We need a cordless robot that cleans the floor of a private pool. It goes into our own-label range for the DIY chains. They reopen the price every season and send every leaker back at our cost, so it has to be cheap to make and it has to stay dry inside. Plan on 30,000 a year. It's a budget product, and cost comes right after sealing.

The owner drops it in, it works back and forth alone, and he lifts it out. It should do 80 m² of flat floor on one charge, running 2 hours at depths down to 3 m, IPX8, and be charged again within 3 hours. Slopes and walls are not its job. It must hold at least 1.5 litres of leaves and sand, keep back anything over 0.2 mm, and not spill the dirt when it comes out. Emptying and rinsing has to work without tools. Pools differ, so the owner needs a simple way to change the track it follows. People will switch it on beside the pool, and that mustn't hurt it. The water is chlorinated or salt, and it will lie in the sun for days.

For the carton and the shelf, keep it within 400 x 330 x 215 mm and 5 kg dry. The handle must take 120 N, because it comes out full of water. Our service desk should be able to change a battery or a motor with a screwdriver.

We assemble, weld plastics and leak-test in house. Around us we have the usual suppliers: toolmakers, plastics and rubber moulders, foundries, press and turning shops, extruders, wire benders, converters for sheet goods, board assemblers and the catalogue houses.

The designer's answer:

## What the pool asks for

- **Pressure:** 3 m of water is 0.03 MPa.
- **Lift:** 120 N is 4.5 kg of cleaner and nearly 8 litres of water.
- **Coverage:** two floor inlets, each 58 mm wide, one on either side of the centre line, sweep 116 mm. 80 m² / 0.116 m is 690 m of travel in 2 hours, or 6 m/min without overlap. A robot that doesn't know where it is needs about three times that.
- **Drag:** the front is about 0.04 m². At 0.35 m/s with a drag coefficient of 1.2 that is 3 N.

## Moving and sucking with the same water

| Choice | Option | Result |
|---|---|---|
| Drive | Driven wheels and a suction pump | 3 N at 0.35 m/s is only 1 W, but it costs a geared motor and more sealed shafts |
| | One pump with a diverter | Saves one 226 g motor, but needs an actuator and a valve under water |
| | **Two pumps, one outlet each way** | One runs at a time; its jet is the drive, and each motor and seal works half the hours |
| Dry space | Sealed hull | Displaces about 8 litres, so at 5 kg it floats |
| | **Sealed pod in a flooded hull** | Displaces about 1 litre |
| Track | Powered steering | Another sealed drive |
| | **Vane in each jet, set by hand** | No electrics |

A reversal is then only a change of pump. An accelerometer on the board feels the knock at a wall, and a timer stands behind it.

## Pump, motor and thrust

Each impeller has four backswept blades, 37 mm across their tips, and turns at 3,000 rpm. The aim is 100 l/min. The torque is 1.67 kg/s x 18.5 mm x about 1.5 m/s of swirl, or 0.046 N m. The 555 can motor gives 0.05 N m rated and 0.07 N m peak. The seals' friction uses up that small margin, so the motor's current has to be measured with the seals fitted; if it is over the rating, the motor must be stronger or the impeller smaller. The motor's own bearings carry the impeller.

Through a throat of about 31 x 24.5 mm under the open flap the flow gives 1,000 x (0.00167 m³/s)² / 0.00077 m² = 3.6 N. Flap and vane take some of that, so I count on 3 N. That should mean about 20 m/min.

The idle outlet is shut by a hanging flap, so the working pump doesn't draw clean water back through it. The vane has five settings, up to 20° each way. The side force is 3 N x sin 20° = 1 N, about 60 mm from the centre: 0.06 N m, against an estimated 0.03 N m of castor resistance.

## Standing on the floor

Two free side wheels, 62 mm across, carry the weight on 6 mm axles in wet bosses 22 mm long. A castor near each end has 1 mm of end float, so it only catches the pitching from the jet. Four steel bars, 34 x 40 mm, lie low in the tub. They weigh 4 x 0.285 = 1.14 kg and press with just under 10 N in water.

## Keeping the dirt in

Water rises through the inlets, past rubber flaps, into a ring-shaped room under a flat mesh. The room has about 504 cm² x 5.2 cm = 2.6 litres, less about half a litre for sockets, hoods and inlets. The mesh has 180 micron openings and about 350 cm² of window, so the water passes at under 50 mm/s. A V-ring on the pod presses the filter frame onto the tub's collar and takes up 1.5 mm either way.

When the cleaner is lifted, two drain flaps open downward. Screens of the same cloth above them hold the dirt.

## Staying dry at 3 m

The pod's lid is sealed by a 3 mm cord in a groove 2.3 mm deep, a squeeze of 23%. At depth the water presses the lid shut with 0.03 MPa x 13,500 mm² = 400 N. Each shaft has two greased lip seals in a row. Switch, charge port and water contacts each have an O-ring under the head.

About 10 W of motor heat goes through a steel plate and a gap-filler pad (3 W/m K) into the lid, which the pumps' water washes. Over 32 cm² of pad and 3 mm of lid that is 35 to 40 K above the pool, and nearer 30 K with what leaves through the pod's air and walls.

## Handle and latches

The grip leaves about 35 mm for fingers above the cap. Taken as a beam built in at screws 188 mm apart, its outer channel sees 120 x 188 / 8 = 2.8 N m. With about 1,000 mm⁴ and 7.3 mm to the far edge, that is 20 MPa, against about 45 for ASA.

Two latches hook under the tub. At about 50 N each, the 4 mm pin sees 66 MPa. Spring fingers hold an open latch up, so the handle lifts the top alone. The latches are also the foremost points, so six ribs in each butt on the tub's shelf and take the knocks.

## Materials and processes

At 30,000 a year a mould pays for nearly every plastic shape. It asks for even walls, draft and a parting line that can be hidden.

| Pieces | Material | Process | What it asks of the shape |
|---|---|---|---|
| Shell, handle, liner, cap and its lid, tub, latches | ASA, for the sun | Injection moulded | 2.5 to 3.5 mm walls; side pins for axle and latch bores |
| Pump casing, impellers, flap retainers | ABS, shaded | Injection moulded | Impeller in two, welded |
| Outlet flaps, vanes, tillers, sliders, castors | Acetal, runs wet | Injection moulded | Small, no slides except in the forks |
| Pod cup; pod lid | PC-ABS; PBT-GF30 | Injection moulded | Cup fed at its centre, so the flange stays round |
| Filter | PP on polyester cloth | Die-cut, overmoulded | Flat cloth in the parting |
| Side wheels on axles | PP on 316 | Overmoulded on a cold-headed pin | Knurl under the hub |
| Inlet flaps | EPDM | Die-cut | Flat |
| Drain flaps, port cap | Silicone | Rubber moulded | Studs that strip out |
| Brush strips | TPE | Injection moulded | Bristles in the parting |
| Weights | Mild steel | Sawn, powder-coated | Dry under welded caps |
| Motor plate | Galvanised steel | Stamped | All holes in one stroke |
| Weight caps; drain screens on cloth | ASA | Injection moulded | Welded to the tub, so the same plastic |
| Light pipe | PC | Injection moulded | Bonded into the cup |
| Heat pad; battery pads | Silicone gap filler; foam | Die-cut | Flat |
| Latch pins | 316 | Sawn from wire, tumbled | Plain |
| Main board | FR4 | Etched and placed | Flat edge beside the motors |

Bought in: motors, seals, rings, switch, port, plugs, screws and small fittings, the castors' pins, clips and the battery.

## Power and leads

Six 18650 cells of 3.4 Ah give 11.1 V and 75 Wh. At 26 W that is 2.9 hours. The charging diode ends the charge at 4.1 V a cell, which leaves about nine tenths of it, or 2.6 hours. A 2.8 A charger needs 6.8 / 2.8 = 2.4 hours plus the taper, and its circuit has a 4 A fuse.

Cells that have lost a fifth still run for 6.8 x 11.1 x 0.9 x 0.8 / 26 = 2.1 hours. Cheaper ones of 2.6 Ah would by then run for only 1.6 hours, so I pay for the larger.

All leads stay inside the pod. Their plugs are keyed, and only the two motors' plugs can be swapped, which does no harm, as the pumps take turns. Those from the cup are long enough for the lid to lie beside it. Two stainless contacts in the floor sense water, and the pumps stop without it.

## Assembly and service

1. Fit seals, motors and board to the pod lid, and battery and fittings to the cup. Close with eight screws and leak-test.
2. Screw the handle to the shell and fit the latch pins. Build the cap with casing, vanes and flaps, screw it into the shell, and then fit the sliders.
3. Screw on the impellers and raise the pod from below. The 42 mm impellers pass the casing's 44 mm holes, so four screws release the pod again. Stretch the V-ring onto the pod.
4. Fit wheels, castors, brushes, flaps, screens and weights to the tub, lay in the filter and latch the halves.

## Check against the brief

| Target | Verdict |
|---|---|
| 400 x 330 x 215 mm | Met: 361 x 296 x 192 |
| 5 kg dry | Met: 4.5 kg |
| 1.5 litres of dirt | Met: about 2 |
| 0.2 mm | Met by the 0.18 mm mesh; to be tested at the frame's rim, which has 0.15 mm of play and is held down only in places |
| No spilt dirt | To be tested; flaps and screens |
| 80 m² | To be tested; about 2,400 m of travel, 3.5 times the need |
| 2 hours | To be tested: 2.6 hours by the sum with new cells, 2.1 with cells that have lost a fifth |
| 3 hours' charge | To be tested |
| 3 m, IPX8 | To be tested on every pod for leaks |
| 120 N on the handle | To be tested; 20 MPa estimated |
| Switched on in air | To be tested |
| Adjustable track | To be tested: five settings at each end, but the first step off centre gives only about 0.03 N m, no more than a castor resists. Before release the slider needs a larger first step, or the castors must turn more freely |
| Emptying and rinsing without tools | Met: two latches, and the filter lifts out |
| Screwdriver service | Met: only screws and plugs to undo; the pod then needs a new leak test |
| Chlorine, salt, sun | To be tested, acetal above all |
| Budget cost | Not costed; pieces, moulds and assembly must be priced at 30,000 a year before the moulds are ordered |

One weak spot I can't accept untested: the lip seals wear their shaft. Two stand in a row, but both wear the same shaft, and plain 316 is too soft for that. So it is ordered case-hardened at low temperature, which makes the motor dearer. Before release it must be run with its seals for their full life in sandy pool water.

A weak spot I accept: 3 N of thrust won't climb more than a gentle slope. Another stays open: the latches snap on their pins and come off at an outward pull of about 45 N; the lifted load pulls down instead, on the solid jaw above the pin. But the owner pulls outward to open them. How hard is still to be measured, and if it comes near 45 N the springy jaws must be stiffer.

design.py (build123d, millimetres) builds the pieces and their assembly, and ends with product, the parts list, where each made piece names the folder of its shop programs. Its other words: bodies: what moves as one, the first standing still; joins: how the copies of a body hold; joints: a tree, each at 0 in the pose drawn; after: joints that move first; holds_by: the pair that keeps a setting, or hand, or load; lifts_off: kept on by its weight, or free to be pulled out; stops: copies that meet at the end of a range; loops: pins that close a linkage; followers: pushed along until they touch; rolls: how it runs on the floor; cables: drawn only; order: each copy with the way it comes from, and how far; show: about six seconds of the product at work; comes_out: pulls right out; along: threaded on before the wire is fixed; limbs: a latch, tab or flap that bends as part of its piece; yearly: how many are made in a year; spec: the ratings, loads, sizes and flows of such a product; drives: what moves each axis. Part 1 of 3:

FILE: design.py
"""Cordless water-jet pool floor cleaner. X runs along the body; all but the pod and the castors' trail is the same after half a turn about Z."""

import cmath
import functools
import math
from bisect import bisect
from itertools import accumulate, pairwise

from build123d import *


# Hull. Outlines are the control points of smooth curves, as (distance from the centre, height).
LENGTH, WIDTH, FULLNESS = 360, 296, 2.25
WALL = 2.8
DRAFT = 0.6  # on ribs, bosses and bores
SEAT = 3  # length of a bore that grips, and has no draft
FLOOR_Z = 9
PART_LOW, PART_HIGH, WAVE_X = 52, 73, 140  # the wavy line between shell and tub
SHELL_END = [(LENGTH / 2, PART_LOW), (178, 80), (154, 102), (104, 118), (56, 165)]
SHELL_SIDE = [(WIDTH / 2, PART_HIGH), (146, 98), (114, 110), (95, 138), (76, 165)]
TUB_END = [(LENGTH / 2, PART_LOW), (179, 34), (158, FLOOR_Z), (114, FLOOR_Z)]
TUB_SIDE = [(WIDTH / 2, PART_HIGH), (147, 28), (146, FLOOR_Z), (110, FLOOR_Z)]
DECK = [(0, 101), (80, 101), (122, 104), (190, 71)]  # centre line of the scooped deck
SCOOP_Y, SCOOP_Z, SCOOP_FULLNESS, SCOOP_LEAN = 82, 114, 3.5, 0.04  # the scoop is widest where the handle starts
RIDGE_BLEND = 13
LIP_HIGH, LIP_INSET, LIP_PLAY = 2.5, 1.55, 0.2  # half lap between tub and shell
LIP_LEAD = (0.7, 1.5)  # width and height of the lead-in on the tub's lip
DECK_RIBS = [(127, 118, 44), (137, 128, 38), (147, 138, 29)]  # x of the middle, x of the ends, half length
DECK_RIB_WIDE, DECK_RIB_HIGH = 1.8, 0.8

# Handle. Rows: angle about the arch's centre, half width, thickness, and how much narrower the hollow is.
SEAM_ANGLE, ARCH_TOP, ARCH_FULLNESS = 16, 178, 2.7
ARCH_CENTRE = SCOOP_Z - SCOOP_Y * math.tan(math.radians(SEAM_ANGLE))
HANDLE_ROWS = [(25, 55, 20, 7.5), (35, 36, 16, 5), (46, 24, 14, 3.6), (59, 17, 13.5, 3), (75, 15, 14, 2.8), (90, 14.5, 14, 2.8)]
ROOT_RIM = 10
GATE_LAND_Y = 109.4  # a narrow land on the root's edge takes the gate
CROWN = [(0, 0), (14, 0), (17, 0), (16, 0), (18, 13), (14, 14), (0, 14)]  # half of the grip's section
LINER = 3.5
HANDLE_SCREW, HANDLE_SEAT_Z = (21, 94), 120
LINER_SCREW_Y, LINER_SEAT_Z, LINER_SEAT = 36, 177.8, 2

# Thread-forming screws: diameter, length, head, head height, pilot, clearance hole, boss.
SMALL, SMALL_L, SMALL_HEAD, SMALL_HEAD_H, SMALL_PILOT, SMALL_HOLE, SMALL_BOSS = 2.9, 9.5, 5.5, 2.4, 2.3, 3.4, 6.2
LARGE, LARGE_L, LARGE_HEAD, LARGE_HEAD_H, LARGE_PILOT, LARGE_HOLE, LARGE_BOSS = 3.5, 13, 6.6, 2.9, 2.8, 4.2, 7.2
M3, M3_L, M3_HEAD, M3_HEAD_H, M3_HOLE = 3, 6, 5.6, 2.4, 3.4  # ISO 7045
M4, M4_L, M4_HEAD, M4_HEAD_H, M4_COLLAR, M4_COLLAR_T = 4, 10, 8, 3.1, 10, 1  # DIN 967
M4_FLATS, M4_NUT, M4_LOCK_NUT = 7, 3.2, 5  # ISO 10511
WASHER, WASHER_HOLE, WASHER_T = 12, 4.3, 1  # ISO 7093 washers keep the latch pins and the castors in
LUG = 3

# Cap: half axes at the deck and at the top.
CAP_FOOT, CAP_FOOT_Z, CAP_TOP, CAP_TOP_Z = (92.5, 72.5), 99, (85, 66), 140
CAP_WALL, CAP_GAP = 2.5, 0.35
CAP_HEM = [(22, 96), (29, 83.5), (45, 83.5), (52, 96)]  # y and z of the lower edge, which drops to the lugs
CAP_LUG = (90, 38)
CAP_RIB_ANGLE, CAP_RIB_R = 40, 72
CAP_STREAKS, CAP_STREAK_HIGH = [((64, 131), (27, 105)), ((64, 123), (39, 107)), ((64, 115), (50, 108))], 0.6  # slanting ribs on each flank: angle from the nose and height at both ends
LID_T, LID_BEAD, LID_SKIRT = 3, 1.5, 1
LID_RINGS = [(77, 58), (53, 34), (48, 30)]
RING_WIDE, RING_DEEP = 1.2, 0.6
WINDOW = 36

# Pumps
PUMP_Y = 30
CASING_Z, CASING_T, CASING_WALL, PUMP_INLET = 109, 2.5, 2.4, 44
DUCT = 34
VOLUTE = [(100, -18.2), (100, 18.2), (54, 18.2, 15), (20.5, -14.2, 2.5), (10.5, -4.2, 27), (-30, -4.2, 27), (-30, -61.5, 27), (20, -61.5, 45), (62, -18.2, 15)]
COLUMNS, COLUMN_Z = [(58, 29), (43, 44)], 129
IMPELLER, IMPELLER_TOP, IMPELLER_DISC, IMPELLER_EYE, SHROUD_Z = 42, 138, 2, 31, 108.8
BLADES, BLADE_R, BLADE_ANGLE, BLADE_T = 4, (12.5, 18.5), 13, 1.9  # about 100 litres a minute at 3000 rpm and 0.05 N m
HUB_Z, HUB_WEB = 113, 2.4
FLAP_HINGE, FLAP_LEAN, FLAP_OPEN, FLAP_T, FLAP_PIVOT = (75.5, 138), 10, 70, 2, 3
FLAP_SLIT, FLAP_SLIT_Y = (1.2, 4), 12.8

# Sliders, and the vanes that they set
SLIDER_X, SLIDER_Z, SLIDER_TILT = 108, 96.3, 9
KNOB, KNOB_HIGH, KNOB_DIP = (16, 30), 6, 1
STEPS, STEP = 5, 6
TRAVEL = STEP * (STEPS - 1) / 2
MARK_X, MARK = 96, 2.2
KEY, PAD_T, SHOE_T, SHOE_PLAY = 6, 2.8, 1.8, 0.2
FINGER_X, FINGER_WIDE, FINGER_LONG, CLICK_R, CLICK = 8.2, 4, 11, 1.2, 0.6
PEG, PEG_REACH = 4, 24
VANE_X, VANE_BLADE, VANE_SHAFT, VANE_FLAT, VANE_PIVOT = 52, (-8, 21), 7.4, 3, 3  # the blade runs up to the shut flap
TILLER_Z, TILLER_T, TILLER_L, BEARING_Z = 97.5, 2.4, 35.5, 104

# Latches
LATCH_WIDE, LATCH_GAP, LATCH_LOW, LATCH_R, LATCH_OPEN = 70, 0.6, 34, 13.5, 101
LATCH_HINGE, LATCH_PIN, LATCH_PIN_L, LATCH_BARB, LATCH_KEEPER_OFFSET = (166.5, 64), 4, 88, 0.6, 5.2
KNUCKLES, KNUCKLE_T = (20, 26.5), 2.4
JAW_Y, JAW_WIDE = 13, 10  # the two springy jaws hold the pin against a pull of about 45 N
RECESS_X, SHELF_X, SHELF_Z, SHELF_RAMP = 152.6, 168.5, 47, (4.5, 1.35)  # the shelf ends beyond the hinge, so its load draws the latch shut
POCKET_Y = 48  # partitions shut each latch's pocket off from the suction
TONGUE_TIP, TONGUE_WIDE, TONGUE_T = 160.5, 22, 1.7
STOP_RIBS, STOP_T, STOP_TOP, STOP_PLAY = (13.2, 19, 25), 1.6, 59, 0.15  # the shut latch butts on the shelf's edge, which takes the knock at a wall
CATCH_AT, CATCH_TIP, CATCH_ROOT, CATCH_WIDE, CATCH_T = (162, 54), 160, 173, (4, 7), 1.4  # a spring finger at each side holds the latch open
CATCH_NIB, CATCH_BITE = 3.6, 0.6
POCKET_RAMP = (4, 8)  # on the partitions' feet, which turn the top into line as it is lowered
GRIP_RIBS = [(177.7, 61.5), (178.8, 58), (179.6, 54.5)]

# Wheels
WHEEL, WHEEL_WIDE, WHEEL_FACE_Y, WHEEL_GAP = 62, 22, 143, 6
TREAD_GROOVES, TREAD_GROOVE, TREAD_FROM = 30, (1.6, 0.7), 2  # number, width and depth, and where the tread begins behind the face
WELL_Y = 119.5
AXLE, AXLE_HEAD, AXLE_HEAD_H, AXLE_HEAD_Y, AXLE_END_Y, AXLE_PLAY = 6, 9, 2, 140, 94, 0.2
AXLE_BOSS, AXLE_BOSS_Y = 12, 97.5
AXLE_CLIP, GUIDE_CLIP = (5, 11, 0.7), (3.2, 7, 0.6)  # DIN 6799: groove, outside, thickness

# Castors. They have end float, so the side wheels carry the weight and the leading castor only the jet's pitching, 2.4 N at most.
# Under that load a castor resists a turn with 0.03 N m, where a vane at its last step gives 0.05 N m or more.
CASTOR_AT, CASTOR_TRAIL, CASTOR_FLOAT, CASTOR_ROOM = (124, -20), 10, 1, 25.5
CASTOR_HEADROOM = 1.5  # over the fork's disc, which tilts under load by the play of its king pin
GUIDE, GUIDE_WIDE, GUIDE_PIN, GUIDE_PIN_L, GUIDE_PIN_HEAD = 26, 12, 4, 21, (6, 1)
FORK_DISC, FORK_Z, FORK_T, FORK_HUB, FORK_TOP, FORK_CHEEK_Y = 41, 27.5, 3, 9.5, 45, (6.3, 9)
KING_PIN, KING_PIN_L, KING_PIN_SEAT = 4, 26, 10

# Tub and filter
FILTER_Z, FRAME_T, MESH_T, SPOKES = 64, 3, 0.3, [0, 38, 90, 142]
FENCE = [(150, 58, 30), (122, 98, 60), (82, 124, 60), (47, 134, 11), (47, 107.7, 4)]  # a quarter of the debris room's wall
FENCE_T, COLLAR, FRAME_BORE, FRAME_PLAY = 2, 130, 129, 0.15
V_RING, V_RING_BODY, V_RING_FITTED = 6.5, 6, 8  # V-ring VL-130: section, body and fitted height, which may stray by 1.5
HOLD_DOWN = (66, 125)
WEIGHT, WEIGHT_L, WEIGHT_AT = 34, 40, (60, 84)
SOCKET, WEIGHT_CAP_T, WEIGHT_CAP_SPIGOT = 39, 2, 2
INLET, INLET_AT, INLET_Z = (20, 58), (102, 43), 23
INLET_FLAP_T, INLET_SCREW_X, INLET_SCREW_PITCH, RETAINER_T = 1, 18.5, 30, 2.5
BRUSH, BRUSH_AT, BRUSH_Z, BRUSH_BARB_Y, BRISTLES = (6, 61), (80, 32.5), 14, 18, 19
BRISTLE, BRISTLE_BITE = (1.8, 0.8), 0.4  # the hull settles 0.5 more on its axles, so the floor bends the tips by 0.9, with about 0.5 N in all
DRAIN, DRAIN_R, DRAIN_ANGLE, DRAIN_Z, DRAIN_FLAP_T = (14, 34), 90, -30, 12, 1.2
DRAIN_STUD, DRAIN_STUD_AT = 3, (-11.5, 10)
SCREEN, SCREEN_WALL, SCREEN_HIGH, SCREEN_LEDGE = (-17, 11.5, -21.5, 21.5), 1.8, 3.7, 1.5  # from x to x, from y to y, about the drain's centre

# Pod
POD_Z, POD_FLOOR, POD_TOP, POD_WALL, POD_R, POD_FLANGE_R = 15.5, 3.5, 89, 3, 59.5, 71.5
POD_LID_T, POD_EARS, POD_EAR_R, POD_LUG = 3, 8, 73.5, (66.5, 36)
CORD, RING_BORE, GROOVE = 3, 128, (4, 2.3)
MOTOR, MOTOR_L, MOTOR_Z, MOTOR_BOSS, MOTOR_BOSS_H, MOTOR_HOLES = 36, 57, 83.5, 13, 4.5, 25  # a 555 can motor, ordered with a long shaft that is flatted and tapped
SHAFT, SHAFT_L, SHAFT_FLAT = 5, 49.5, 2
SEAL, SEAL_H, SEAL_Z = 12, 4, 91.5  # two in a row on each shaft, with grease between them
PLATE, PLATE_T, PLATE_SCREW, PLATE_WING = (35, 106), 2, (12.5, 48), (-42, 36)
HEAT_PAD_T = 4
CELL, CELL_L, PACK_X = 18.6, 66, 29  # 18650 cells in a sleeve
FOAM_T, FOAM_SQUEEZED = 3, 2
BOARD_Z, BOARD_T, BOARD_R, BOARD_X = 80, 1.6, 58, -21
BOARD_HOLES = [(-25.5, 44), (-25.5, -44), (-48, 19), (-48, -19)]
BATTERY_PLUG_AT, SWITCH_PLUG_AT, CHARGE_PLUG_AT, WATER_PLUG_AT = (-27, 10.5), (-27, -12.5), (-52, 9), (-52.5, -9.5)
MOTOR_PLUGS_AT = [(-25.5, -33), (-25.5, 33)]
# Mated JST plugs: length, width, height and the distance between the two poles. No plug fits another circuit's socket.
BATTERY_PLUG, SWITCH_PLUG = (8.5, 7.9, 16.5, 3.96), (8.5, 11.8, 16.5, 7.92)  # VH, two and three ways
MOTOR_PLUG, CHARGE_PLUG, WATER_PLUG = (5.8, 7.4, 9.8, 2.5), (5.8, 9.9, 9.8, 5), (4.5, 5.9, 8, 2)  # XH, two and three ways, and PH
POWER_ROW, POWER_HOLE = 0.55, 1.7
LAMP_AT, PIPE = (-26, 0), 4.2
SWITCH_AT, SWITCH, SWITCH_HEAD, SWITCH_HEAD_H, SWITCH_BUTTON, SWITCH_DEPTH, SWITCH_TRAVEL = (-41, -17), 16, 22, 2, 12, 30, 2.5
PORT_AT, PORT, PORT_FLANGE, PORT_FLANGE_T, PORT_MOUTH, PORT_DEPTH = (-44, 14), 12, 18, 3, 8.5, 14
PORT_PIN, PORT_PIN_Y = 1.5, 2  # two pins and a key: only the cleaner's own charger fits
SWITCH_TAG_Y, PORT_TAG_Y, PANEL_NUT = 4.75, 3, 3
PANEL_CORD, GLAND = 1.5, (1.9, 1.15)  # each head seats on the floor, and its O-ring lies in a gland of this width and depth
TETHER, TETHER_ANGLE, PORT_CAP_T, SLEEVE, SLEEVE_L = 22, 50, 1.5, 4, 3.5
CONTACTS = [(9, 0), (-9, 0)]


# Plain moulded forms


def slope(degrees):
    return math.tan(math.radians(degrees))


def four(x, y):
    return [(x, y), (-x, y), (-x, -y), (x, -y)]


def twice(*shapes):
    """The shapes, and the same half a turn further."""
    return [*shapes, *(shape.rotate(Axis.Z, 180) for shape in shapes)]


def rect(long, wide, at=(0, 0)):
    return [(at[0] + x, at[1] + y) for x, y in four(long / 2, wide / 2)]


def between(x0, x1, y0, y1):
    return [(x1, y1), (x0, y1), (x0, y0), (x1, y0)]


def outline(corners, z=0, r=0, grow=0):
    """A closed outline, anticlockwise through corners (x, y) or (x, y, radius), moved outward by grow."""
    points, ends = [complex(*c[:2]) for c in corners], []
    for k, corner in enumerate(corners):
        into, out = (way / abs(way) for way in (points[k] - points[k - 1], points[(k + 1) % len(points)] - points[k]))
        bend = out / into
        half = math.atan2(bend.imag, bend.real) / 2
        middle, side = (into + out) / abs(into + out), math.copysign(1, half)
        tip = points[k] - 1j * middle * grow / math.cos(half)
        radius = corner[2] if len(corner) > 2 else r
        radius = radius and max(radius + side * grow, 0.3)
        back = radius * abs(math.tan(half))
        crest = tip + 1j * middle * side * radius * (1 / math.cos(half) - 1)
        ends.append([Vector(p.real, p.imag, z) for p in (tip - into * back, crest, tip + out * back)])
    edges = []
    for before, (start, crest, end) in zip(ends[-1:] + ends, ends):
        edges.append(Edge.make_line(before[2], start))
        if start != end:
            edges.append(Edge.make_three_point_arc(start, crest, end))
    return Wire(edges)


def slab(corners, z0, z1, draft=1, r=0, grow=0):
    """An outline at z0, drawn to z1 with draft."""
    if not draft:
        return Solid.extrude(Face(outline(corners, z0, r, grow)), (0, 0, z1 - z0))
    return Solid.make_loft([outline(corners, z0, r, grow), outline(corners, z1, r, grow - abs(z1 - z0) * slope(draft))], ruled=True)


def post(d, z0, z1, at=(0, 0), draft=DRAFT):
    """A boss or cored hole, d across at z0, drawn to z1 with draft."""
    base = Plane((*at, z0), (1, 0, 0), (0, 0, math.copysign(1, z1 - z0)))
    if not draft:
        return Solid.make_cylinder(d / 2, abs(z1 - z0), base)
    return Solid.make_cone(d / 2, d / 2 - abs(z1 - z0) * slope(draft), abs(z1 - z0), base)


def rod(d, start, end):
    way = Vector(end) - Vector(start)
    return Solid.make_cylinder(d / 2, way.length, Plane(start, z_dir=way))


def prism(points, way):
    """A flat outline of points in space, drawn along way."""
    return Solid.extrude(Face(Wire.make_polygon(points)), way)


def gusset(profile, thick, z, draft=DRAFT):
    """A rib in the plane XZ with this profile, thick at height z and thinner above (with a negative draft, below)."""
    return Solid.make_loft([Wire.make_polygon([(x, side * (thick / 2 - (h - z) * slope(draft)), h) for x, h in profile]) for side in (1, -1)], ruled=True)


def hood(radius, axle_z, y0, y1, x=0):
    """The room for a wheel or pin, round above its axle and open downward."""
    lean = math.radians(1)
    flare = (radius + (axle_z + 5) * math.sin(lean)) / math.cos(lean)
    shoulder = (radius * math.cos(lean), axle_z + radius * math.sin(lean))
    left, right = ([(x + side * u, y0 - 5, z) for u, z in (shoulder, (flare, -5))] for side in (-1, 1))
    arch = Wire([Edge.make_three_point_arc(left[0], (x, y0 - 5, axle_z + radius), right[0]), *(Edge.make_line(p, q) for p, q in pairwise([*right, *left[::-1]]))])
    ends = slab(between(x - 60, x + 60, y0, y1), -4, 100, grow=(axle_z + 4) * slope(1))
    return Solid.extrude(Face(arch), (0, y1 - y0 + 10, 0)).intersect(ends).solid()


def curved_bar(points, wide, z):
    """The outline of a bar with round ends, along the arc through three points."""
    arc = Edge.make_three_point_arc(*((x, y, z) for x, y in points))
    left, right = ([arc @ u + (arc % u).cross(Vector(0, 0, side * wide / 2)) for u in (0, 0.5, 1)] for side in (1, -1))
    tips = [arc @ 1 + (arc % 1) * wide / 2, arc @ 0 - (arc % 0) * wide / 2]
    return Wire([Edge.make_three_point_arc(*three) for three in (left, (left[2], tips[0], right[2]), right[::-1], (right[0], tips[1], left[0]))])


def oval_cone(low, z0, high, z1):
    return Solid.make_loft([Wire([Edge.make_ellipse(*axes, Plane.XY.offset(z))]) for axes, z in ((low, z0), (high, z1))], ruled=True)


# The sculpted hull. Points in an upright plane are complex numbers: radius and height.


def bezier(points, u):
    points = [complex(*p) for p in points]
    while len(points) > 1:
        points = [p + (q - p) * u for p, q in pairwise(points)]
    return points[0]


def oval(a, b, turn):
    """Radius of the hull's oval with half axes a and b, at an angle in radians."""
    return (abs(math.cos(turn) / a) ** FULLNESS + abs(math.sin(turn) / b) ** FULLNESS) ** (-1 / FULLNESS)


def edge_of(inside, low, high):
    """Where inside() turns false between low and high."""
    for _ in range(30):
        mid = (low + high) / 2
        low, high = (mid, high) if inside(mid) else (low, mid)
    return low


def along(line):
    """The length of a line of points, and the point at a distance along it."""
    run = [0, *accumulate(abs(q - p) for p, q in pairwise(line))]

    def at(s):
        i = min(max(bisect(run, s), 1), len(line) - 1)
        return line[i - 1] + (line[i] - line[i - 1]) * ((s - run[i - 1]) / (run[i] - run[i - 1]))

    return run[-1], at


def evenly(line, steps):
    length, at = along(line)
    return [at(length * k / steps) for k in range(steps + 1)]


def shifted(line, by):
    """The line of points moved to its left."""
    ways = [line[min(k + 1, len(line) - 1)] - line[max(k - 1, 0)] for k in range(len(line))]
    return [p + 1j * by * way / abs(way) for p, way in zip(line, ways)]


def ring(points):
    return Wire([Edge.make_spline(points, periodic=True, parameters=list(range(len(points) + 1)))])


def mirrored(quarter):
    """A closed row of points from its first quarter."""
    half = quarter + [(-x, y, z) for x, y, z in quarter[-2::-1]]
    return half + [(x, -y, z) for x, y, z in half[-2:0:-1]]


def wave(x):
    return (1 + math.cos(math.pi * min(abs(x) / WAVE_X, 1))) / 2


def flank(turn, end, side, inset):
    """The hull's outline in the upright plane at this angle, from the wavy line on."""
    share = wave(oval(LENGTH / 2, WIDTH / 2, turn) * math.cos(turn))
    pairs = [(bezier(end, k / 120), bezier(side, k / 120)) for k in range(121)]
    return shifted([complex(oval(e.real, s.real, turn), e.imag + (s.imag - e.imag) * share) for e, s in pairs], inset)


def begun_at(z, line):
    way = line[1] - line[0]
    return [line[0] + way * ((z - line[0].imag) / way.imag), *line]


@functools.cache
def deck_line():
    return [bezier(DECK, k / 100) for k in range(101)]


def deck(x):
    """Height of the deck's centre line."""
    line = deck_line()
    i = min(bisect(line, abs(x), key=lambda p: p.real), len(line) - 1)
    p, q = line[i - 1], line[i]
    return p.imag + (q.imag - p.imag) * (abs(x) - p.real) / (q.real - p.real)


def in_scoop(x, y, z, inset):
    half = SCOOP_Y + inset + SCOOP_LEAN * (z - SCOOP_Z) + max(z - SCOOP_Z - 3, 0) ** 2 / 50
    depth = SCOOP_Z - deck(x) + inset * math.hypot(1, deck(abs(x) + 1) - deck(x))
    return abs(y / half) ** SCOOP_FULLNESS + (max(SCOOP_Z - z, 0) / depth) ** 2 < 1


def dome_section(turn, inset):
    """Up the flank, over the rounded ridge and in across the deck."""
    scooped = lambda p: in_scoop(p.real * math.cos(turn), p.real * math.sin(turn), p.imag, inset)
    length, outer = along(begun_at(PART_LOW - 8, flank(turn, SHELL_END, SHELL_SIDE, inset)))
    rise = edge_of(lambda s: not scooped(outer(s)), 0, length)
    ridge, eye = outer(rise), 300j
    rays = [ridge - eye - (ridge.real - 25) * k / 120 for k in range(121)]
    reach, inner = along([eye + ray * edge_of(lambda f: scooped(eye + ray * f), 0.5, 1.6) for ray in rays])
    blend = RIDGE_BLEND - inset
    spots = lambda full, n, power: [blend + blend * k / 5 + (full - blend - blend * n / 5) * (k / n) ** power for k in range(1, n + 1)]
    line = [outer(rise - s) for s in spots(rise, 12, 2)[::-1]]
    line += [outer(rise - blend * (1 - k / 8) ** 2) + inner(blend * (k / 8) ** 2) - ridge for k in range(9)]
    line += [inner(s) for s in spots(reach, 14, 3)]
    return [*line[:-1], complex(line[-1].real, deck(0) - inset)]


def bowl_section(turn, inset):
    line = evenly(begun_at(PART_HIGH + 8, flank(turn, TUB_END, TUB_SIDE, -inset)), 16)
    return [*line[:-1], complex(line[-1].real, FLOOR_Z + inset)]


def belt_section(turn, inset):
    """The band of tub and shell in which the latches lie."""
    length, at = along(flank(turn, TUB_END, TUB_SIDE, -inset)[:0:-1] + flank(turn, SHELL_END, SHELL_SIDE, inset)[1:])
    low, high = (edge_of(lambda s: at(s).imag < z, 0, length) for z in (LATCH_LOW - 10, LATCH_HINGE[1] + LATCH_R + 6))
    return [at(low + (high - low) * k / 16) for k in range(17)]


def hull(section, inset, steps):
    """A smooth solid through the sections of one quarter, mirrored to all four."""
    turns = [math.pi / 2 * k / steps for k in range(steps + 1)]
    rows = zip(*(section(turn, inset) for turn in turns))
    return Solid.make_loft([ring(mirrored([(p.real * math.cos(t), p.real * math.sin(t), p.imag) for p, t in zip(row, turns)])) for row in rows])


@functools.cache
def dome(inset=0):
    return hull(dome_section, inset, 18)


@functools.cache
def bowl(inset=0):
    return hull(bowl_section, inset, 10)


@functools.cache
def belt(inset=0):
    return hull(belt_section, inset, 10)


def plan(inset):
    """An upright prism on the hull's outline."""
    turns = [math.pi / 2 * k / 10 for k in range(11)]
    spokes = [(oval(LENGTH / 2 - inset, WIDTH / 2 - inset, t), t) for t in turns]
    return Solid.extrude(Face(ring(mirrored([(r * math.cos(t), r * math.sin(t), 0) for r, t in spokes]))), (0, 0, 250))


def lip_outside():
    """An upright prism on the outer face of the tub's lip, which leans in above its lead-in's foot."""
    turns = [math.pi / 2 * k / 10 for k in range(11)]
    wide, high = LIP_LEAD
    foot = lambda x: PART_LOW + (PART_HIGH - PART_LOW) * wave(x) + LIP_HIGH - high
    rows = []
    for inset, level in ((0, lambda x: 0), (0, foot), (2 * wide, lambda x: foot(x) + 2 * high), (2 * wide, lambda x: 250)):
        spots = [cmath.rect(oval(LENGTH / 2 - LIP_INSET - inset, WIDTH / 2 - LIP_INSET - inset, t), t) for t in turns]
        rows.append(ring(mirrored([(p.real, p.imag, level(p.real)) for p in spots])))
    return Solid.make_loft(rows, ruled=True)


def beyond_parting(side, lift=0):
    """All that lies above (1) or below (-1) the wavy line."""
    far = 240
    crest = [(x, -far, PART_LOW + (PART_HIGH - PART_LOW) * wave(x) + lift) for x in range(-far, far + 1, 10)]
    corners = [crest[-1], (far, -far, side * far), (-far, -far, side * far), crest[0]]
    return Solid.extrude(Face(Wire([Edge.make_spline(crest), *(Edge.make_line(p, q) for p, q in pairwise(corners))])), (0, 2 * far, 0))


def fan(angle):
    """The plane across the handle at this angle: x along the body, y outward from the arch's centre."""
    a = math.radians(angle)
    return Plane((0, 0, ARCH_CENTRE), (1, 0, 0), (0, -math.sin(a), math.cos(a)))


def over_seams(lift=0):
    """All that lies above the seams at the handle's roots."""
    return twice(fan(SEAM_ANGLE) * slab(between(-150, 150, 70, 150), lift, 60, 0))


def arch(angle):
    """Distance from the arch's centre to the handle's inner face."""

    def inside(r):
        y, rise = r * math.cos(math.radians(angle)), ARCH_CENTRE + r * math.sin(math.radians(angle)) - SCOOP_Z
        return abs(y / (SCOOP_Y - SCOOP_LEAN * rise)) ** ARCH_FULLNESS + (max(rise, 0) / (ARCH_TOP - SCOOP_Z)) ** ARCH_FULLNESS < 1

    return edge_of(inside, 40, 140)


def under_arch(lift):
    """All that lies within the arch, out to lift(angle) beyond its inner face."""
    angles = range(6, 175, 4)
    face = [fan(angle).from_local_coords((0, arch(angle))) for angle in angles]
    face = [complex(p.Y, p.Z) for p in face]
    crest = [(-120, p.real, p.imag) for p in (p + (q - p) * lift(angle) for angle, p, q in zip(angles, face, shifted(face, -1)))]
    corners = [crest[-1], (-120, crest[-1][1], 0), (-120, crest[0][1], 0), crest[0]]
    return Solid.extrude(Face(Wire([Edge.make_spline(crest), *(Edge.make_line(p, q) for p, q in pairwise(corners))])), (240, 0, 0))


@functools.cache
def handle_root():
    """Half width and thickness of the shell at the seam, and half of its outline there, in parts of these."""
    seam = fan(SEAM_ANGLE)
    cut = dome().intersect(seam * Face(outline(between(-150, 150, 70, 150)))).face().outer_wire()
    fine = [seam.to_local_coords(p) - Vector(0, arch(SEAM_ANGLE)) for p in cut.positions([k / 400 for k in range(400)])]
    wide, thick = max(p.X for p in fine), max(p.Y for p in fine)
    half = sorted((complex(p.X / wide, p.Y / thick) for p in fine if p.X > 1), key=lambda p: math.atan2(p.imag - 0.2, p.real))
    return wide, thick, [complex(p.real, p.imag if p.imag > 0.015 else 0) for p in evenly([0j, *half, 1j], 20)]


def handle_sections(hollow=0):
    """Rows of points from root to root: the shell's outline at the seam turns into the grip's. hollow: the part of the wall to take off."""
    wide, thick, root = handle_root()
    crown = [complex(p.real / HANDLE_ROWS[-1][1], p.imag / HANDLE_ROWS[-1][2]) for p in evenly([bezier(CROWN, k / 100) for k in range(101)], 20)]
    rows = [(a, w - hollow * rim, t - hollow * WALL) for a, w, t, rim in [(SEAM_ANGLE, wide, thick, ROOT_RIM), *HANDLE_ROWS]]
    rows += [(180 - a, w, t) for a, w, t in rows[-2::-1]]
    sizes = Edge.make_spline(rows, parameters=[row[0] for row in rows]).geom_adaptor()
    first, sections = SEAM_ANGLE - hollow, []
    for k in range(29):
        angle = first + (180 - 2 * first) * k / 28
        _, w, t = sizes.Value(angle).Coord()
        share, foot = math.sin(math.pi * k / 28) ** 2, arch(angle)
        points = [(p.real * w, foot + p.imag * t) for p in (a + (b - a) * share for a, b in zip(root, crown))]
        sections.append([fan(angle).from_local_coords(p) for p in points + [(-x, y) for x, y in points[-2:0:-1]]])
    return sections


@functools.cache
def grip(hollow=0):
    return Solid.make_loft([ring(row) for row in handle_sections(hollow)])


# Places and levels that several pieces share

ENDS = [Rot(0, 0, 0), Rot(0, 0, 180)]
FLIP = Rot(180, 0, 0)
SLIDER = Pos(SLIDER_X, 0, SLIDER_Z) * Rot(0, SLIDER_TILT, 0)
DRAIN_PLACE = Rot(0, 0, DRAIN_ANGLE) * Pos(DRAIN_R, 0, 0)
LATCH_SIDE = LATCH_WIDE / 2 + LATCH_GAP
LATCH_KEEPER = (LATCH_HINGE[0] - LATCH_KEEPER_OFFSET, LATCH_SIDE + 4.2)
LATCH_KEEPER_Z = LATCH_HINGE[1] - LATCH_PIN / 2 - 0.1
GUIDE_KEEPER = (CASTOR_AT[0], CASTOR_AT[1] - FORK_DISC / 2 - LARGE_BOSS / 2 - 0.6)
GUIDE_KEEPER_Z = FORK_Z - 0.2
KING_PIN_Z = FORK_Z + FORK_T - 0.5 + CASTOR_FLOAT
KING_PIN_TOP = KING_PIN_Z + KING_PIN_L
SOCKET_TOP = FLOOR_Z + WALL + WEIGHT_L + WEIGHT_CAP_SPIGOT + 0.5
SCREEN_Z = DRAIN_Z + WALL + SCREEN_HIGH
RAMP_FOOT = (FENCE[0][0] + 2.1 + POCKET_RAMP[0], PART_LOW + LIP_HIGH + LIP_PLAY)
INLET_SCREWS = [(INLET_SCREW_X, side * INLET_SCREW_PITCH / 2) for side in (1, -1)]
TONGUE_Z = SHELF_Z + WALL
FRAME_TOP = FILTER_Z + FRAME_T
HOLD_DOWN_Z = FRAME_TOP + FRAME_PLAY
CAP_LUG_Z = CAP_HEM[1][1]
POD_LID_TOP = POD_TOP + POD_LID_T
SHOE_TOP = -PAD_T - SHOE_PLAY
FENCE_HALF = FENCE + [(-x, y, r) for x, y, r in FENCE[::-1]]
FENCE_LINE = FENCE_HALF + [(-x, -y, r) for x, y, r in FENCE_HALF]


def across_hinge(d, half):
    """A cylinder on the latch's hinge line."""
    x, z = LATCH_HINGE
    return rod(d, (x, -half, z), (x, half, z))


def cap_axes(z, inset=0):
    share = (z - CAP_FOOT_Z) / (CAP_TOP_Z - CAP_FOOT_Z)
    return tuple(foot + (top - foot) * share - inset for foot, top in zip(CAP_FOOT, CAP_TOP))


def cap_cone(inset, z0, z1):
    return oval_cone(cap_axes(z0, inset), z0, cap_axes(z1, inset), z1)


# Upper shell and handle


def on_deck(x, y):
    return max((point for point, _ in dome().find_intersection_points(Axis((x, y, 0), (0, 0, 1)))), key=lambda point: point.Z)


def deck_details():
    """The slider's marks, and the curved ribs: round beads, half sunk in the deck."""
    sunk = Vector(0, 0, DECK_RIB_HIGH - DECK_RIB_WIDE / 2)
    beads = [Pos(on_deck(MARK_X, k * STEP - TRAVEL)) * Rot(0, 0, 90) * post(MARK, -1, DECK_RIB_HIGH - 0.2, draft=0) for k in range(STEPS)]
    for middle, end, half in DECK_RIBS:
        arc = Edge.make_three_point_arc((end, -half), (middle, 0), (end, half))
        path = Edge.make_spline([on_deck(p.X, p.Y) + sunk for p in arc.positions([k / 8 for k in range(9)])])
        places = [(path @ (k / 8), path % (k / 8)) for k in range(9)]
        beads.append(Solid.make_loft([Wire.make_circle(DECK_RIB_WIDE / 2, Plane(at, way.cross(way.cross(Vector(0, 0, 1))), way)) for at, way in places]))
    return twice(*beads)


def handle_pads():
    """Flat seats for the handle's bosses, on the plates that close its roots"""
    return [post(LARGE_HEAD + 5, HANDLE_SEAT_Z, SCOOP_Z - 2, at, -2) for at in four(*HANDLE_SCREW)]


def latch_opening():
    x, z = LATCH_HINGE
    return across_hinge(2 * (LATCH_R + LATCH_GAP), LATCH_SIDE).fuse(slab(between(x - 5, 200, -LATCH_SIDE, LATCH_SIDE), 0, z + 4, 0))


def make_upper_shell():
    """The turquoise hull, from the wavy line up to the handle's seams."""
    with BuildPart() as room:
        add(dome(WALL))
        add(over_seams(-WALL), mode=Mode.SUBTRACT)
        # bosses for the cap and the latch pins, the latch's pocket and the posts that hold the filter down
        fittings = [post(LARGE_BOSS, CAP_LUG_Z + LUG, 110, at, -DRAFT) for at in four(*CAP_LUG)]
        fittings += [post(LARGE_BOSS, LATCH_KEEPER_Z, 100, at, -DRAFT) for at in four(*LATCH_KEEPER)]
        fittings += twice(slab(rect(1.6, 2 * POCKET_Y + 2, (FENCE[0][0], 0)), HOLD_DOWN_Z, 100, -DRAFT))
        wall = [(FENCE[0][0], 100), (FENCE[0][0], FRAME_TOP + 0.5)]
        cheek = [*wall, (154, FRAME_TOP + 0.5), (156, LATCH_KEEPER_Z), (185, LATCH_KEEPER_Z), (185, 100)]
        (x, z), (wide, high) = RAMP_FOOT, POCKET_RAMP
        partition = [*wall, (x - wide - 0.2, FRAME_TOP + 0.5), (x - wide, z + high), (x + wide / 2, z - high / 2), (185, z - high / 2), (185, 100)]
        for side in (1, -1):
            fittings += twice(Pos(0, side * (LATCH_SIDE + 1.3), 0) * gusset(cheek, 1.8, LATCH_KEEPER_Z, -DRAFT), Pos(0, side * POCKET_Y, 0) * gusset(partition, 1.2, PART_LOW, -DRAFT))
        fittings += [slab(rect(1.4, 10, at), HOLD_DOWN_Z, 120, -DRAFT) for at in four(*HOLD_DOWN)]
        fittings += twice(SLIDER * slab(rect(2 * FINGER_X + FINGER_WIDE + 2.6, KNOB[1] + 2 * TRAVEL + 6), -PAD_T, 3, -12))
        add(fittings, mode=Mode.SUBTRACT)
    with BuildPart() as shell:
        add(dome())
        add(over_seams(), mode=Mode.SUBTRACT)
        add(deck_details() + handle_pads())
        add(room.part, mode=Mode.SUBTRACT)
        add(beyond_parting(-1), mode=Mode.SUBTRACT)
        add(beyond_parting(-1, LIP_HIGH + LIP_PLAY) & plan(LIP_INSET - LIP_PLAY), mode=Mode.SUBTRACT)
        add(cap_cone(-CAP_GAP, CAP_HEM[0][1] - 2, SCOOP_Z), mode=Mode.SUBTRACT)
        # the slider's recess, slot and detents
        cuts = [Solid.extrude(SLIDER * Face(outline(rect(KNOB[0] + 0.8, KNOB[1] + 2 * TRAVEL + 1), r=6.2)), (0, 0, 6))]
        cuts += [slab(rect(KEY + 0.8, KEY + 2 * TRAVEL, (SLIDER_X - PAD_T / 2 * slope(SLIDER_TILT), 0)), 88, 102, 0)]
        for k in range(STEPS):
            y, z = k * STEP - TRAVEL, -PAD_T + CLICK - CLICK_R - 0.1
            cuts += [SLIDER * rod(2 * CLICK_R + 0.2, (FINGER_X - 2.5, y, z), (FINGER_X + 2.5, y, z))]
        cuts += [latch_opening(), Pos(0, 0, LATCH_HINGE[1] - 5) * hood(LATCH_PIN / 2 + 0.1, 5, -LATCH_KEEPER[1] - 4, LATCH_KEEPER[1] + 4, LATCH_HINGE[0])]
        cuts += [post(5, SCOOP_Z - 4, HANDLE_SEAT_Z + 3, (0, HANDLE_SCREW[1]), 0)]  # floods and drains the handle
        add(twice(*cuts), mode=Mode.SUBTRACT)
        holes = [post(LARGE_PILOT, CAP_LUG_Z + LUG, CAP_LUG_Z + LARGE_L + 1, at) for at in four(*CAP_LUG)]
        holes += [post(LARGE_PILOT, LATCH_KEEPER_Z, LATCH_KEEPER_Z + LARGE_L + 1, at) for at in four(*LATCH_KEEPER)]
        holes += [post(LARGE_HEAD + 1, HANDLE_SEAT_Z - LUG, SCOOP_Z - 4, at, -1) for at in four(*HANDLE_SCREW)]
        holes += [post(LARGE_HOLE, SCOOP_Z, HANDLE_SEAT_Z + 1, at, 0) for at in four(*HANDLE_SCREW)]
        add(holes, mode=Mode.SUBTRACT)
    return shell.part


LINER_SCREWS = [(0, LINER_SCREW_Y), (0, -LINER_SCREW_Y)]


def make_handle():
    """The outer, hollow part of the arch."""
    with BuildPart() as room:
        add(grip(1))
        add([post(LARGE_BOSS, HANDLE_SEAT_Z, 160, at, -DRAFT) for at in four(*HANDLE_SCREW)], mode=Mode.SUBTRACT)
        add([post(SMALL_BOSS, LINER_SEAT_Z + LINER_SEAT, 200, at, -DRAFT) for at in LINER_SCREWS], mode=Mode.SUBTRACT)
    with BuildPart() as handle:
        add(grip())
        add(under_arch(lambda angle: LINER), mode=Mode.SUBTRACT)
        add(slab(rect(LENGTH, 2 * GATE_LAND_Y), 0, 250, 0), mode=Mode.INTERSECT)
        add(room.part, mode=Mode.SUBTRACT)
        add([post(LARGE_PILOT, HANDLE_SEAT_Z, HANDLE_SEAT_Z + LARGE_L + 3, at) for at in four(*HANDLE_SCREW)], mode=Mode.SUBTRACT)
        add([post(SMALL_PILOT, LINER_SEAT_Z + LINER_SEAT, LINER_SEAT_Z + SMALL_L + 0.6, at) for at in LINER_SCREWS], mode=Mode.SUBTRACT)
    return handle.part


def make_handle_liner():
    """Closes the arch from within."""
    with BuildPart() as liner:
        add(grip())
        add(under_arch(lambda angle: LINER), mode=Mode.INTERSECT)
        add([post(SMALL_HEAD + 4, LINER_SEAT_Z + LINER_SEAT, LINER_SEAT_Z - 1, at, -2) for at in LINER_SCREWS])
        add([post(SMALL_HEAD + 0.7, LINER_SEAT_Z, 170, at, -1) for at in LINER_SCREWS], mode=Mode.SUBTRACT)
        add([post(SMALL_HOLE, 170, 190, at, 0) for at in LINER_SCREWS], mode=Mode.SUBTRACT)
    return liner.part


def latch_bores():
    x, z = LATCH_HINGE
    return [rod(LATCH_PIN, (x, side * (JAW_Y - JAW_WIDE / 2 - 1), z), (x, side * 80, z)) for side in (1, -1)]


def latch_catch(side):
    """A spring finger at the latch's edge. Its nib rides through the hull's wall, and springs out over it when the latch stands open"""
    (x, z), half = CATCH_AT, LATCH_WIDE / 2
    face = lambda u: half - 0.05 + (CATCH_ROOT - u) * slope(DRAFT)
    ends = [(CATCH_TIP, CATCH_WIDE[0], CATCH_T - 0.3), (CATCH_ROOT + 1.5, CATCH_WIDE[1], CATCH_T)]
    finger = Solid.make_loft([Wire.make_polygon([(u, side * y, h) for y, h in between(face(u) - thick, face(u), z - wide / 2, z + wide / 2)]) for u, wide, thick in ends], ruled=True)
    high = LATCH_SIDE + CATCH_BITE - face(x) + 0.1
    nib = Solid.make_cone(CATCH_NIB / 2, CATCH_NIB / 2 - high, high, Plane((x, side * (face(x) - 0.1), z), (1, 0, 0), (0, side, 0)))
    return finger.fuse(nib)


def make_latch():
    """Lies flush in the nose, and swings out and up."""
    x, z = LATCH_HINGE
    half, hook_z = LATCH_WIDE / 2, SHELF_Z - 0.15
    along_x = Plane.YZ.location  # the latch is drawn from its mould along X
    web = lambda profile, y, thick: Solid.make_loft([Wire.make_polygon([(u, y + side * (thick / 2 + (u - x) * slope(DRAFT)), v) for u, v in profile]) for side in (1, -1)], ruled=True)
    with BuildPart() as room:
        add(belt(WALL))
        # the knuckles snap on the pin: a stout jaw above it, and a springy one with a barb below
        r = LATCH_PIN / 2
        stout = [(185, z + r + 4.5), (x - 2.8, z + r + 2), (x - 3.8, z + r + 1.1), (x - 3.8, z + r + 0.3), (x, z + r - 0.02), (x + 1, z + 0.3), (185, z + 0.1)]
        springy = [(185, z - 1.2), (x - 1.9, z - r + LATCH_BARB), (x - 3.8, z - r - 0.6), (x - 3.8, z - r - 1.3), (185, z - r - 1.6)]
        fittings = [web(stout, side * y, KNUCKLE_T) for y in KNUCKLES for side in (1, -1)] + [web(springy, side * JAW_Y, JAW_WIDE) for side in (1, -1)]
        # the hook, and the tongue that springs over centre on the tub's shelf
        fittings += [along_x * slab(between(-half + 9, half - 9, hook_z - 2.2, hook_z), TONGUE_TIP, 185, -DRAFT)]
        fittings += [web([(TONGUE_TIP + 2, hook_z - 1), (TONGUE_TIP + 2, hook_z - 2.5), (185, 33), (185, hook_z - 1)], y, 1.6) for y in (-22, 0, 22)]
        fittings += [along_x * slab(between(-TONGUE_WIDE / 2, TONGUE_WIDE / 2, TONGUE_Z + 0.03, TONGUE_Z + TONGUE_T), TONGUE_TIP, 185, -DRAFT)]
        # the ribs that stop it when shut, and a web that ties them together behind the foremost grip rib
        butt = SHELF_X + STOP_PLAY
        stop = [(butt, hook_z - 1), (butt, TONGUE_Z - 1), (butt + 2, STOP_TOP), (185, STOP_TOP + 0.2), (185, hook_z - 1)]
        fittings += [web(stop, side * y, STOP_T) for y in STOP_RIBS for side in (1, -1)]
        fittings += [along_x * slab(rect(2 * STOP_RIBS[-1], STOP_T, (0, GRIP_RIBS[-1][1])), butt + 2, 185, -DRAFT)]
        add(fittings, mode=Mode.SUBTRACT)
    with BuildPart() as latch:
        with BuildSketch(Plane.YZ.offset(x - 6)):
            add(Face(outline([(half, z + 4), (-half, z + 4), (-half, LATCH_LOW, 10), (half, LATCH_LOW, 10)])))
        extrude(amount=30)
        add(across_hinge(2 * LATCH_R, half))
        add(belt(), mode=Mode.INTERSECT)
        add(room.part, mode=Mode.SUBTRACT)
        add([latch_catch(side) for side in (1, -1)])
        for rib_x, rib_z in GRIP_RIBS:
            add(along_x * slab(rect(24, 1.6, (0, rib_z)), rib_x - 1, rib_x + 0.8, 3, r=0.7))
        add(latch_bores(), mode=Mode.SUBTRACT)
    return latch.part


def make_latch_pin():
    """Turns in two slots of the shell"""
    with BuildPart() as pin:
        Cylinder(LATCH_PIN / 2, LATCH_PIN_L)
    return pin.part


# Tub


def castor_room(grow=0):
    """The hood in which a castor swings, with room for its hub and its keeper"""
    (x, y), r, roof = CASTOR_AT, CASTOR_ROOM, FORK_Z + FORK_T + CASTOR_FLOAT + CASTOR_HEADROOM
    room = slab([(x + r, y + r, 0.5), (x - r, y + r, r - 1), (x - r, y - r, r - 1), (x + r, y - r, 0.5)], roof + grow, 0, -1, grow=grow - 0.5)
    if not grow:
        room -= post(LARGE_BOSS, GUIDE_KEEPER_Z, roof + 1, GUIDE_KEEPER, -DRAFT)
    return [room, post(FORK_HUB + 2.5 + 2 * grow, KING_PIN_TOP - KING_PIN_SEAT + grow, 1, CASTOR_AT, -1), post(WASHER + 1 + 2 * grow, GUIDE_KEEPER_Z + grow, 0.5, GUIDE_KEEPER, -1)]


def tub_pockets(grow=0):
    """What hollows the tub from below, larger by grow: wheel wells, latch recesses and, the castors' hoods, the cores of the axle bosses and the brush and drain seats."""
    pockets = [hood(WHEEL / 2 + WHEEL_GAP + grow, WHEEL / 2, WELL_Y - grow, 170)]
    pockets += [slab(between(RECESS_X, 200, -LATCH_SIDE, LATCH_SIDE), SHELF_Z + grow, 0, -1, grow=grow)]
    pockets += castor_room(grow)
    pockets += [slab(between(-2.8, 2.8, AXLE_BOSS_Y + 3.2, WELL_Y - 3.2), WHEEL / 2 - AXLE_BOSS / 2 + grow, 0, -1, r=1, grow=grow)]
    pockets += [slab(rect(*BRUSH, BRUSH_AT), BRUSH_Z + grow, 0, -1, r=1, grow=grow)]
    pockets += [DRAIN_PLACE * slab(between(-15.5, 11, -DRAIN[1] / 2 - 4, DRAIN[1] / 2 + 4), DRAIN_Z + grow, 0, -2, r=4, grow=grow)]
    return twice(*pockets)


def tub_shafts(grow=0, lift=0):
    """The collar round the pod and the two inlets"""
    return [post(COLLAR + 2 * grow, FILTER_Z + lift, 0, draft=-1), *twice(slab(rect(*INLET, INLET_AT), INLET_Z + lift, 0, -2, r=4, grow=grow))]


def axle_bores():
    return twice(Pos(0, 0, WHEEL / 2) * Rot(-90, 0, 0) * post(AXLE + AXLE_PLAY, AXLE_BOSS_Y - 0.5, 200, draft=-0.5))

def make_tub():
    """The black hull: a ring-shaped tray for the debris, which carries the wheels."""
    floor, inlet = FLOOR_Z + WALL, Pos(*INLET_AT, 0)
    with BuildPart() as fence:  # the debris room's wall, on which the filter lies
        add(slab(FENCE_LINE, FILTER_Z, 0, -DRAFT, grow=FENCE_T / 2))
        add(slab(FENCE_LINE, FILTER_Z, 0, DRAFT, grow=-FENCE_T / 2), mode=Mode.SUBTRACT)
    with BuildPart() as room:
        add(bowl(WALL))
        add(tub_pockets(WALL) + tub_shafts(WALL), mode=Mode.SUBTRACT)
        add(fence.part, mode=Mode.SUBTRACT)
        # weight sockets, bosses, the screens' spigots, the partitions beside the latches and the ribs that brace the axles' wall
        fittings = [post(SOCKET, SOCKET_TOP, 0, at, -DRAFT) for at in four(*WEIGHT_AT)]
        fittings += twice(post(LARGE_BOSS, GUIDE_KEEPER_Z + LARGE_L + 2, FORK_Z, GUIDE_KEEPER, -DRAFT), post(KING_PIN + 5.6, KING_PIN_TOP + WALL, FORK_TOP, CASTOR_AT, -DRAFT))
        fittings += twice(hood(AXLE_BOSS / 2, WHEEL / 2, AXLE_BOSS_Y, WELL_Y - 1))
        spigot = [slab(between(*SCREEN), DRAIN_Z + WALL + 1, DRAIN_Z, 0, r=4, grow=-SCREEN_WALL - inset) for inset in (0.15, 1.35)]
        fittings += twice(DRAIN_PLACE * (spigot[0] - spigot[1]))
        fittings += twice(*(inlet * post(SMALL_BOSS + 1, INLET_Z, 0, at, -DRAFT) for at in INLET_SCREWS))
        fittings += twice(inlet * slab(rect(1.6, INLET_SCREW_PITCH, (INLET_SCREW_X, 0)), INLET_Z, 0, -DRAFT))
        seam, (x, z), (wide, high) = PART_LOW + LIP_HIGH - LIP_PLAY, RAMP_FOOT, POCKET_RAMP
        partition = [(FENCE[0][0], 5), (185, 5), (185, seam), (x - 0.4, seam), (x - wide - 0.4, seam + high), (FENCE[0][0], seam + high)]
        fittings += twice(*(Pos(0, side * POCKET_Y, 0) * gusset(partition, 1.2, seam) for side in (1, -1)))
        wall_y = FENCE[-1][1]
        brace = [(wall_y - 16, 5), (wall_y, 5), (wall_y, 46), (wall_y - 2, 46)]
        fittings += twice(*(Pos(x, 0, 0) * Rot(0, 0, 90) * gusset(brace, 1.3, 46) for x in (-26, -15, 15, 26)))
        add(fittings, mode=Mode.SUBTRACT)
    with BuildPart() as tub:
        add(bowl())
        add(beyond_parting(1) - lip_outside(), mode=Mode.SUBTRACT)
        add(room.part, mode=Mode.SUBTRACT)
        add(beyond_parting(1, LIP_HIGH) - plan(6), mode=Mode.SUBTRACT)
        add(tub_pockets() + tub_shafts(lift=1), mode=Mode.SUBTRACT)
        edge, (long, deep) = SHELF_X, SHELF_RAMP  # the latch hooks under the shelf, and its tongue climbs the ramp
        notch = [(edge, SHELF_Z - 1), (200, SHELF_Z - 1), (200, FILTER_Z), (edge - long - 1, FILTER_Z), (edge - long - 1, TONGUE_Z + deep / long), (edge, TONGUE_Z - deep)]
        cuts = [prism([(x, -LATCH_SIDE, z) for x, z in notch], (0, 2 * LATCH_SIDE, 0))]
        cuts += [slab(between(edge, 200, -LATCH_SIDE - 1.2, LATCH_SIDE + 1.2), PART_LOW + 0.3, FILTER_Z, 0)]  # the latch's nibs pass the lip
        cuts += [DRAIN_PLACE * slab(rect(*DRAIN), DRAIN_Z - 1, DRAIN_Z + 5, 0, r=3)]
        cuts += [DRAIN_PLACE * post(DRAIN_STUD, DRAIN_Z - 1, DRAIN_Z + 5, (DRAIN_STUD_AT[0], side * DRAIN_STUD_AT[1]), 0) for side in (1, -1)]
        cuts += [slab(rect(2.6, 5.2, (BRUSH_AT[0], BRUSH_AT[1] + side * BRUSH_BARB_Y)), BRUSH_Z - 1, BRUSH_Z + 5, 0) for side in (1, -1)]
        seat = KING_PIN_TOP - KING_PIN_SEAT
        cuts += [post(LARGE_PILOT, GUIDE_KEEPER_Z, GUIDE_KEEPER_Z + LARGE_L, GUIDE_KEEPER)]
        cuts += [post(KING_PIN + 0.1, KING_PIN_TOP, seat, CASTOR_AT, -0.5), post(KING_PIN + 1.2, seat, seat + 0.7, CASTOR_AT, 40)]
        cuts += [inlet * post(SMALL_PILOT, INLET_Z, INLET_Z - SMALL_L, at) for at in INLET_SCREWS]
        add(twice(*cuts) + axle_bores(), mode=Mode.SUBTRACT)
        add([post(WEIGHT + 0.8, floor, FILTER_Z, at, -DRAFT) for at in four(*WEIGHT_AT)], mode=Mode.SUBTRACT)
    return tub.part


WHEEL_SKIN, WHEEL_HUB_END = 2.6, WHEEL_FACE_Y - WELL_Y - 0.4
AXLE_Z = WHEEL_FACE_Y - AXLE_HEAD_Y + AXLE_HEAD_H  # where the axle's head lies in the wheel
AXLE_L = AXLE_HEAD_Y - AXLE_HEAD_H - AXLE_END_Y
AXLE_GROOVE = AXLE_HEAD_Y - AXLE_HEAD_H - AXLE_BOSS_Y + 0.3


def make_side_wheel():
    """The plain face lies on z = 0, and the tread has cross grooves. It is moulded round the axle's head."""
    wide, deep = TREAD_GROOVE
    with BuildPart() as wheel:
        add(post(WHEEL - 2 * deep, WHEEL_WIDE, 0))
        fillet(wheel.edges().sort_by(Axis.Z)[0], 1)
        pitch = math.pi * WHEEL / TREAD_GROOVES
        with BuildPart(mode=Mode.PRIVATE) as lug:
            add([post(WHEEL, WHEEL_WIDE, TREAD_FROM)])
            add(slab(between(WHEEL / 2 - 2, WHEEL / 2 + 1, (wide - pitch) / 2, (pitch - wide) / 2), WHEEL_WIDE, TREAD_FROM, DRAFT), mode=Mode.INTERSECT)
        with PolarLocations(0, TREAD_GROOVES):
            add(lug.part)
        add(post(WHEEL - 2 * WHEEL_SKIN - deep, WHEEL_WIDE, WHEEL_SKIN), mode=Mode.SUBTRACT)
        add(post(AXLE + 6, WHEEL_HUB_END, 1, draft=-2))
        rib = slab(between(AXLE / 2 + 1, WHEEL / 2 - 2, -0.8, 0.8), 1, WHEEL_WIDE - 3, DRAFT)
        with PolarLocations(0, 6):
            add(rib)
        add(Pos(0, 0, AXLE_Z) * make_axle(), mode=Mode.SUBTRACT)
    return wheel.part


def make_axle():
    """A headed pin, knurled where the wheel is moulded on. It turns in the tub's boss, and a clip in its groove keeps it there"""
    r, head, neck, far = AXLE / 2, AXLE_HEAD / 2, AXLE_CLIP[0] / 2, AXLE_GROOVE + AXLE_CLIP[2] + 0.05
    with BuildPart() as axle:
        with BuildSketch(Plane.XZ):
            groove = [(r, AXLE_GROOVE), (neck, AXLE_GROOVE), (neck, far), (r, far)]
            Polygon((0, -AXLE_HEAD_H), (head, -AXLE_HEAD_H), (head, 0), (r, 0), *groove, (r, AXLE_L - 0.8), (r - 0.5, AXLE_L), (0, AXLE_L), align=None)
        revolve(axis=Axis.Z)
        fillet(axle.edges().filter_by(GeomType.CIRCLE).group_by(SortBy.RADIUS)[-1], 0.4)
    return axle.part


def fork_bores():
    return [rod(GUIDE_PIN + 0.2, (-CASTOR_TRAIL, side * FORK_CHEEK_Y[0], GUIDE / 2), (-CASTOR_TRAIL, side * 60, GUIDE / 2)) for side in (1, -1)]


def make_castor_fork():
    """Swivels on the king pin, whose tip bears in its hub; the wheel trails toward -x, and a washer under the disc keeps it in"""
    (inner, outer), eye, top = FORK_CHEEK_Y, 4.5, FORK_Z + FORK_T
    with BuildPart() as cheeks:
        with BuildSketch(Plane.XZ):
            back, low = -CASTOR_TRAIL - eye, GUIDE / 2 - eye
            add(Face(outline([(5, FORK_Z + 1), (back - 0.4, FORK_Z + 1), (back, low, eye - 0.1), (-CASTOR_TRAIL + eye - 2, low, eye - 0.5)])))
        extrude(amount=outer + 1, both=True)
        add(slab(rect(FORK_DISC, 2 * outer), GUIDE / 2 - eye - 1, top, -DRAFT, grow=-0.05), mode=Mode.INTERSECT)
        add(slab(rect(FORK_DISC, 2 * inner), FORK_Z + 1, 0, -DRAFT, grow=-0.15), mode=Mode.SUBTRACT)
    with BuildPart() as fork:
        add([post(FORK_DISC, FORK_Z, top, draft=1), post(FORK_HUB, top - 1, FORK_TOP), cheeks.part])
        add([post(KING_PIN + 0.2, KING_PIN_Z - CASTOR_FLOAT, FORK_TOP, draft=-0.5), post(KING_PIN + 1.4, FORK_TOP, FORK_TOP - 0.7, draft=40)], mode=Mode.SUBTRACT)
        add(rod(GUIDE_PIN + 0.2, (-CASTOR_TRAIL, -20, GUIDE / 2), (-CASTOR_TRAIL, 20, GUIDE / 2)), mode=Mode.SUBTRACT)
    return fork.part


def make_guide_wheel():
    """Rim, web and hub; it runs wet on its pin"""
    r, half, bore = GUIDE / 2, GUIDE_WIDE / 2, GUIDE_PIN / 2 + 0.15
    side = [(r - 0.3, half - 1.7), (r - 1, half - 1), (r - 2.2, half - 1), (r - 2.4, 1.2), (bore + 2.3, 1.2), (bore + 2.1, half), (bore + 0.5, half), (bore + 0.1, half - 0.4)]
    with BuildPart() as wheel:
        with BuildSketch(Plane.XZ):
            Polygon(*((x, -z) for x, z in side[::-1]), (r, 0), *side, (bore, 0), align=None)
        revolve(axis=Axis.Z)
    return wheel.part


def make_weight():
    """Keeps the cleaner on the floor and upright; it lies dry under a welded cap"""
    with BuildPart() as weight:
        Cylinder(WEIGHT / 2, WEIGHT_L, align=(Align.CENTER, Align.CENTER, Align.MIN))
    return weight.part


def make_weight_cap():
    """Its spigot centres it in the socket, on whose rim it is welded all round"""
    mouth = WEIGHT + 0.8 + 2 * (SOCKET_TOP - FLOOR_Z - WALL) * slope(DRAFT)
    with BuildPart() as cap:
        add([post(SOCKET, 0, WEIGHT_CAP_T, draft=2), post(mouth - 0.1, 0, -WEIGHT_CAP_SPIGOT, draft=6)])
        add(post(mouth - 3.5, 0, -WEIGHT_CAP_SPIGOT, draft=-6), mode=Mode.SUBTRACT)
    return cap.part


def make_inlet_flap():
    """Lies on the inlet and bends up beside its retainer"""
    x, y, tab_x, tab_y = INLET[0] / 2 + 2.5, INLET[1] / 2 + 2.5, INLET_SCREW_X + 6, INLET_SCREW_PITCH / 2 + 6.5
    with BuildPart() as flap:
        with BuildSketch():
            add(Face(outline([(tab_x, tab_y, 4), (x, tab_y, 2), (x, y, 5), (-x, y, 6), (-x, -y, 6), (x, -y, 5), (x, -tab_y, 2), (tab_x, -tab_y, 4)])))
            with Locations(*INLET_SCREWS):
                Circle(SMALL_HEAD / 2 + 0.1, mode=Mode.SUBTRACT)
        extrude(amount=INLET_FLAP_T)
    return flap.part


RETAINER_Z = INLET_FLAP_T - 0.2


def make_flap_retainer():
    """Its two sleeves stand on the tub's bosses and limit the squeeze on the rubber"""
    with BuildPart() as retainer:
        add(slab(rect(8.5, INLET_SCREW_PITCH + 12), 0, RETAINER_T, 1, r=3))
        add([post(SMALL_HEAD, 0, -RETAINER_Z, (0, y), 1) for _, y in INLET_SCREWS])
        with Locations(*[(0, y) for _, y in INLET_SCREWS]):
            Hole(SMALL_HOLE / 2 - 0.1)
    return retainer.part


def make_drain_flap():
    """Hangs under the floor by two pull-through studs"""
    r = DRAIN_STUD / 2
    with BuildPart() as stud:
        with BuildSketch(Plane.XZ):
            Polygon((0, 0), (r, 0), (r, WALL), (r + 0.6, WALL), (r + 0.6, WALL + 0.5), (r - 0.5, WALL + 3), (0, WALL + 3), align=None)
        revolve(axis=Axis.Z)
    with BuildPart() as flap:
        add(slab(between(-14.8, 10, -DRAIN[1] / 2 - 3, DRAIN[1] / 2 + 3), 0, -DRAIN_FLAP_T, 0, r=4))
        with Locations(*[(DRAIN_STUD_AT[0], side * DRAIN_STUD_AT[1]) for side in (1, -1)]):
            add(stud.part)
    return flap.part
